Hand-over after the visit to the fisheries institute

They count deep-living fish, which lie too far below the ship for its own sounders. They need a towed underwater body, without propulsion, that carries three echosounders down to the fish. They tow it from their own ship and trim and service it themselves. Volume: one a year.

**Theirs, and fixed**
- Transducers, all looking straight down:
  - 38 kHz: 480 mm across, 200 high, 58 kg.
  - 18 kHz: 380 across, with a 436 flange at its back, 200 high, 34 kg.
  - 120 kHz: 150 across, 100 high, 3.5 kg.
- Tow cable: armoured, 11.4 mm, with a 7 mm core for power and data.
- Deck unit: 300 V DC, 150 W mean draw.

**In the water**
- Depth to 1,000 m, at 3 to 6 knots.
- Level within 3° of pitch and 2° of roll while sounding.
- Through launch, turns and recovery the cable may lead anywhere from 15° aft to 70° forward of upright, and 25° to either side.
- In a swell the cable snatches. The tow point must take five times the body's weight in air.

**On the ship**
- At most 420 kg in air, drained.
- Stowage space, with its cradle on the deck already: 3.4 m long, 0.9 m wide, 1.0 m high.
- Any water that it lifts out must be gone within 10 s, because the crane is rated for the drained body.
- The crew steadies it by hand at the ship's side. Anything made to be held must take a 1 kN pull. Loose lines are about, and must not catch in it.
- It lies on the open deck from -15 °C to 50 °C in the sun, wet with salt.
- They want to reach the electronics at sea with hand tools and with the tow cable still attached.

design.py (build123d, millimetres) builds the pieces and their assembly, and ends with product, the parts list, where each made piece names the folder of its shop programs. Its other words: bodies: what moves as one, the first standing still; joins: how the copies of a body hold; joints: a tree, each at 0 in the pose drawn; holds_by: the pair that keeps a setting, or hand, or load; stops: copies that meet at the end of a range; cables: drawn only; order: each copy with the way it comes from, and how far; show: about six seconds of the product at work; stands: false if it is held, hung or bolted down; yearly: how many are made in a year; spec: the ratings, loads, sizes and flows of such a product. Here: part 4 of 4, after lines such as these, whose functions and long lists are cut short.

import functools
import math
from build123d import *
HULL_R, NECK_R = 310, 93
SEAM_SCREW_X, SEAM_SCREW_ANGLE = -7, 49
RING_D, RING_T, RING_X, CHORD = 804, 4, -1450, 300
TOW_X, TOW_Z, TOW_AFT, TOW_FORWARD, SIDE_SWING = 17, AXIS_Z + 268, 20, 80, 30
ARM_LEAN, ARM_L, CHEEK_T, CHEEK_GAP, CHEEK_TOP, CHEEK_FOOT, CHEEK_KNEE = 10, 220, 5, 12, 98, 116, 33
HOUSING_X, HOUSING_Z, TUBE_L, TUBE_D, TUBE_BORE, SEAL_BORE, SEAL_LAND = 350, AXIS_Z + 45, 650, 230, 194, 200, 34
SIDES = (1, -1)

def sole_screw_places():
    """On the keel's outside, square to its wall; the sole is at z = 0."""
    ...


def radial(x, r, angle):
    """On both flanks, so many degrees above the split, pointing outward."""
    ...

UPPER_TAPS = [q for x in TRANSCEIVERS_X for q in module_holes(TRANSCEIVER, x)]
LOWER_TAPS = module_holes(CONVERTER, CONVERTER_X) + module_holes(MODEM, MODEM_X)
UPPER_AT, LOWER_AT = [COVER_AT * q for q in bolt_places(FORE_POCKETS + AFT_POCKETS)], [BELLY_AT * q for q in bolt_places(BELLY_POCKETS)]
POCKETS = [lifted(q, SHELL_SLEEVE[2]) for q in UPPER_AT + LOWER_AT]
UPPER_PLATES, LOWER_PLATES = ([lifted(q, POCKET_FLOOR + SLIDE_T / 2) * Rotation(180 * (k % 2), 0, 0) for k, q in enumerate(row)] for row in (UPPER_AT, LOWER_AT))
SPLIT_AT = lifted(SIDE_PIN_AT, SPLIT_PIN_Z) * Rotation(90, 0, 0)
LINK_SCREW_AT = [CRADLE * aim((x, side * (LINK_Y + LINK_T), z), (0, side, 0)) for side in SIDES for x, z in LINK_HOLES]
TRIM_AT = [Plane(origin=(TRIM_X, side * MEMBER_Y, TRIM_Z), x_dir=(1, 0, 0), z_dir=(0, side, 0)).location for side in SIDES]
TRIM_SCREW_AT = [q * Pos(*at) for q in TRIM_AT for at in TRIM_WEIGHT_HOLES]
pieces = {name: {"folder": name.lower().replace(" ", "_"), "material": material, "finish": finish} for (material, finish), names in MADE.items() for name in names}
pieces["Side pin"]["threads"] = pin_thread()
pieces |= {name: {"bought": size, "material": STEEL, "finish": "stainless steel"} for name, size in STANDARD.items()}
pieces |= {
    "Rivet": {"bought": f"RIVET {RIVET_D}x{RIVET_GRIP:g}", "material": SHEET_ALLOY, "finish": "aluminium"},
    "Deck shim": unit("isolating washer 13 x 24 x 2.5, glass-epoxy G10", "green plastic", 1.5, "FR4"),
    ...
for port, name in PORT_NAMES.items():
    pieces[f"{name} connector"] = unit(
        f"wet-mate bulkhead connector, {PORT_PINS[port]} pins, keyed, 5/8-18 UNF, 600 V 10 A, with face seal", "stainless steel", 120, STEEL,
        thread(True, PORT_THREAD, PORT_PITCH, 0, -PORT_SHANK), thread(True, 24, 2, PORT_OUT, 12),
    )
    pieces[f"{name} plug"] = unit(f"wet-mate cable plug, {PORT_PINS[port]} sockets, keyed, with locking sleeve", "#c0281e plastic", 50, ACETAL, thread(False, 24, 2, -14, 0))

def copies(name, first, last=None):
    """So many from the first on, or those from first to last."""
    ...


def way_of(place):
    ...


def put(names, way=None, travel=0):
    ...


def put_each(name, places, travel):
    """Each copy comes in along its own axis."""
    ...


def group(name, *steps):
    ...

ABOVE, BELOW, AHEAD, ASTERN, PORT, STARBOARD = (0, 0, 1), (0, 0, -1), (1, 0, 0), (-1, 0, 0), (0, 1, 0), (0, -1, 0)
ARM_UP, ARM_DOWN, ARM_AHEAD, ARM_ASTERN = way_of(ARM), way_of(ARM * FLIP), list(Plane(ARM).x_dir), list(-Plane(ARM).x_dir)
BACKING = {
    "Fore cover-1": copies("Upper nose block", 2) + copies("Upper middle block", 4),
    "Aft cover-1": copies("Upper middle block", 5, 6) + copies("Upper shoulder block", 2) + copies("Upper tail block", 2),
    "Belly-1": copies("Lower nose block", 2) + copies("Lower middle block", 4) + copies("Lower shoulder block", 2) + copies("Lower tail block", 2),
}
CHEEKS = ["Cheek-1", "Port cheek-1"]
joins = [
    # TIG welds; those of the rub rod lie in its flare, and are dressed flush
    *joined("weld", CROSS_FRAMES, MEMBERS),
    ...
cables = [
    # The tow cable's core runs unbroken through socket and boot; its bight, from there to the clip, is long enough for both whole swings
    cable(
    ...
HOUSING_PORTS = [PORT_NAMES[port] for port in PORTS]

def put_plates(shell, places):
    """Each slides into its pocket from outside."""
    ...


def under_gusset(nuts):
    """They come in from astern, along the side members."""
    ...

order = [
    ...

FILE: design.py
    group(
        "housing",
        put("Aft cap-1"), put(copies("O-ring", 2), AHEAD, 40), put([*(f"{name} connector-1" for name in HOUSING_PORTS), "Depth sensor-1", "Anode-3"], ASTERN, 25),
        put("Anode screw-3", ASTERN, 30), put("Leak probe-1", AHEAD, 10), *(put(f"Earth {name}-1", AHEAD, 15) for name in ("lock washer", "lug", "screw")),
        put("@tray", AHEAD, 20), put(copies("Earth lock washer", 2, 3), AHEAD, 10), put(copies("Tray screw", 2), AHEAD, 20),
        put(copies("Transceiver", 3), ABOVE, 20), put(copies("Module screw", len(UPPER_TAPS)), ABOVE, 50),
        put(["Converter-1", "Modem-1", "Power board-1", "Controller board-1"], BELOW, 30),
        put(copies("Module screw", len(UPPER_TAPS) + 1, len(UPPER_TAPS + LOWER_TAPS)) + copies("Board screw", 8), BELOW, 35),
        put("@tube", AHEAD, TUBE_L), put("Bond washer-1", ASTERN, 15), put(copies("Cap screw", 6), ASTERN, 50),
        put("@fore cap", AHEAD, 40), put("Bond washer-2", AHEAD, 15), put(copies("Cap screw", 7, 12), AHEAD, 50),
    ),
    put(copies("Saddle", 2), ABOVE, 130),
    put([*copies("Saddle sleeve", 4), "Key dowel-2"], ABOVE, 80),
    put(copies("Barrel nut", 4), AHEAD, 35),
    put(copies("Head washer", 19, 22), ABOVE, 10),
    put(copies("Saddle bolt", 4), ABOVE, 105),
    put(copies("Frame nut", 19, 22), BELOW, 35),
    {"put": ["@housing"], "path": [[0, 0, 60], [30, 0, 0], [0, 0, 330]]},
    *(step for k in (1, 2) for step in (group(f"strap {k}", put(f"Housing strap-{k}"), put(f"Strap liner-{k}", BELOW, 210)), put(f"@strap {k}", ABOVE, 210))),
    put(copies("Strap washer", 4), ABOVE, 10),
    put(copies("Strap screw", 4), ABOVE, 45),
    put([f"{name} plug-1" for name in HOUSING_PORTS], ASTERN, 150),
    # ballast
    put(copies("Ballast block", 5), BELOW, 210),
    put("Ballast block-6", BELOW, 160),
    put(copies("Head washer", 9, 18), BELOW, 10),
    put(copies("Ballast bolt", 8) + copies("Trim bolt", 2), BELOW, 135),
    put(copies("Frame nut", 9, 10) + copies("Frame nut", 13, 18), ABOVE, 40),
    under_gusset(copies("Frame nut", 11, 12)),
    *put_each("Trim weight", TRIM_AT, 20),
    *put_each("Trim washer", TRIM_SCREW_AT, 10),
    *put_each("Trim screw", TRIM_SCREW_AT, 55),
    # tow joint and arm
    put(copies("Pin bush", 2, 3), AHEAD, 15),
    put(["Pin bush-1", "Pin bush-4"], ASTERN, 15),
    group("aft end", put("Link end-1"), put("Side pin-1", AHEAD, 80)),
    put("@aft end", AHEAD, 65),
    put("Pin washer-1", ASTERN, 35),
    put("Castle nut-1", ASTERN, 35),
    put("Split pin-1", way_of(SPLIT_AT), 45),
    group("fore end", put("Link end-2"), put("Fore pin-1", ASTERN, 60)),
    put("@fore end", ASTERN, 45),
    group("port side", put("Tow link-1"), put("Pin bush-5", STARBOARD, 15)),
    group("starboard side", put("Tow link-2"), put("Pin bush-6", PORT, 15)),
    group(
        "arm",
        put("Tow pin-1"), put(CHEEKS, ARM_UP, 40),
        put(["Socket jaw-1", "Arm spacer-1"], ARM_AHEAD, 60), put("Socket jaw-2", ARM_ASTERN, 60), put(copies("Arm bolt", 5), STARBOARD, 40), put(copies("Arm nut", 5), PORT, 20),
    ),
    put("@port side", PORT, 30),
    put(copies("Stop bar", 2), STARBOARD, 70),
    put(copies("Link screw", 6), PORT, 35),
    put("@arm", STARBOARD, 120),
    put("@starboard side", STARBOARD, 30),
    put(copies("Link screw", 7, 12), STARBOARD, 35),
    group("termination", put("Termination-1"), put("Socket resin-1") | {"in_place": "poured"}, put("Core boot-1", ARM_DOWN, 20)),
    put("@termination", ARM_DOWN, 90),
    put("Socket screw-1", ARM_AHEAD, 25),
    group("splice", put("Splice-1"), put("Splice clip-1", STARBOARD, 70)),
    put("@splice", AHEAD, 20),
    put("Tow lead clip-1", AHEAD, 10),
    put(copies("Clip screw", 3, 4), AHEAD, 15),
    {"put": ["Tow plug-1"], "path": [[25, 0, 0], [0, 0, 65], [-45, 0, 0], [0, 0, 300]]},
    # the fairing
    group(
        "belly",
        put("Belly-1"), put(BACKING["Belly-1"], ABOVE, 130), *put_plates("Belly-1", LOWER_PLATES), put("Sole-1", BELOW, 25), *put_each("Sole screw", sole_screw_places(), 25),
    ),
    group("fore cover", put("Fore cover-1"), put(BACKING["Fore cover-1"], BELOW, 130), *put_plates("Fore cover-1", UPPER_PLATES[:6]), put(copies("Seam strap", 2), ASTERN, 40)),
    group("aft cover", put("Aft cover-1"), put(BACKING["Aft cover-1"], BELOW, 130), *put_plates("Aft cover-1", UPPER_PLATES[6:])),
    put("@belly", BELOW, 350),
    *(put(copies(name, len(UPPER_AT) + 1, len(POCKETS)), BELOW, 160) for name in ("Shell sleeve", "Shell screw")),
    put(copies("Post foot screw", 4), BELOW, 40),
    put("@fore cover", ABOVE, 500),
    put("@aft cover", ABOVE, 500),
    *(put(copies(name, len(UPPER_AT)), ABOVE, 160) for name in ("Shell sleeve", "Shell screw")),
    *put_each("Seam screw", radial(SEAM_SCREW_X, HULL_R, SEAM_SCREW_ANGLE), 15),
]

SWING = [ARM_LEAN - TOW_AFT, ARM_LEAN + TOW_FORWARD]
product = {
    "name": "Deep-towed multi-frequency echosounder body",
    "yearly": 1,
    "pieces": pieces,
    "bodies": {
        "hull": [],
        "link": [
            *copies("Tow link", 2), *copies("Link end", 2), *copies("Stop bar", 2), *copies("Link screw", len(LINK_SCREW_AT)), *copies("Pin bush", 5, 6),
            "Side pin-1", "Fore pin-1", "Pin washer-1", "Castle nut-1", "Split pin-1",
        ],
        "arm": [
            "Tow pin-1", *CHEEKS, *copies("Socket jaw", 2), "Arm spacer-1", *copies("Arm bolt", 5), *copies("Arm nut", 5),
            "Termination-1", "Socket resin-1", "Core boot-1", "Socket screw-1",
        ],
    },
    "joins": joins,
    # Nothing is driven: the tow cable's pull sets both joints, and without it the arm sinks to a stop.
    # The side swing is about the hull's length, so the arm crosses the crown within the same narrow slot however far forward it leans.
    "joints": [
        {"name": "side swing", "type": "hinge", "on": "hull", "moves": "link", "at": [TOW_X, 0, TOW_Z], "axis": AHEAD, "range": [-SIDE_SWING, SIDE_SWING], "holds_by": "load"},
        {"name": "tow swing", "type": "hinge", "on": "link", "moves": "arm", "at": [TOW_X, 0, TOW_Z], "axis": PORT, "range": SWING, "holds_by": "load"},
    ],
    "stops": [
        *({"joint": "side swing", "at": side * SIDE_SWING, "between": ["Link end-1", "Side stop-1"]} for side in SIDES),
        *({"joint": "tow swing", "at": end, "between": ["Cheek-1", bar]} for end, bar in zip(SWING, copies("Stop bar", 2))),
    ],
    "cables": cables,
    "order": order,
    "show": [
        {"move": {"tow swing": ARM_LEAN}, "seconds": 0.6},
        {"move": {"tow swing": 55, "side swing": 28}, "seconds": 1.2},
        {"move": {"tow swing": 65, "side swing": -28}, "seconds": 1.4},
        {"move": {"tow swing": 88, "side swing": 0}, "seconds": 1.2},
        {"move": {"tow swing": 0}, "seconds": 1.6},
    ],
    "stands": False,  # it hangs from its cable, and lies on a cradle between tows
    "spec": {
        "size": [3010, RING_D, 900],
        "grams": 370000,
        "volts": 300,
        "watts": 150,
        "ip": 68,  # the housing, the junction box and the transducers; the rest floods by design
        "loads": [{"on": "Termination-1", "newtons": 18000, "way": ARM_UP}],  # a snatch of five times the weight in air, against the body's own mass
    },
}
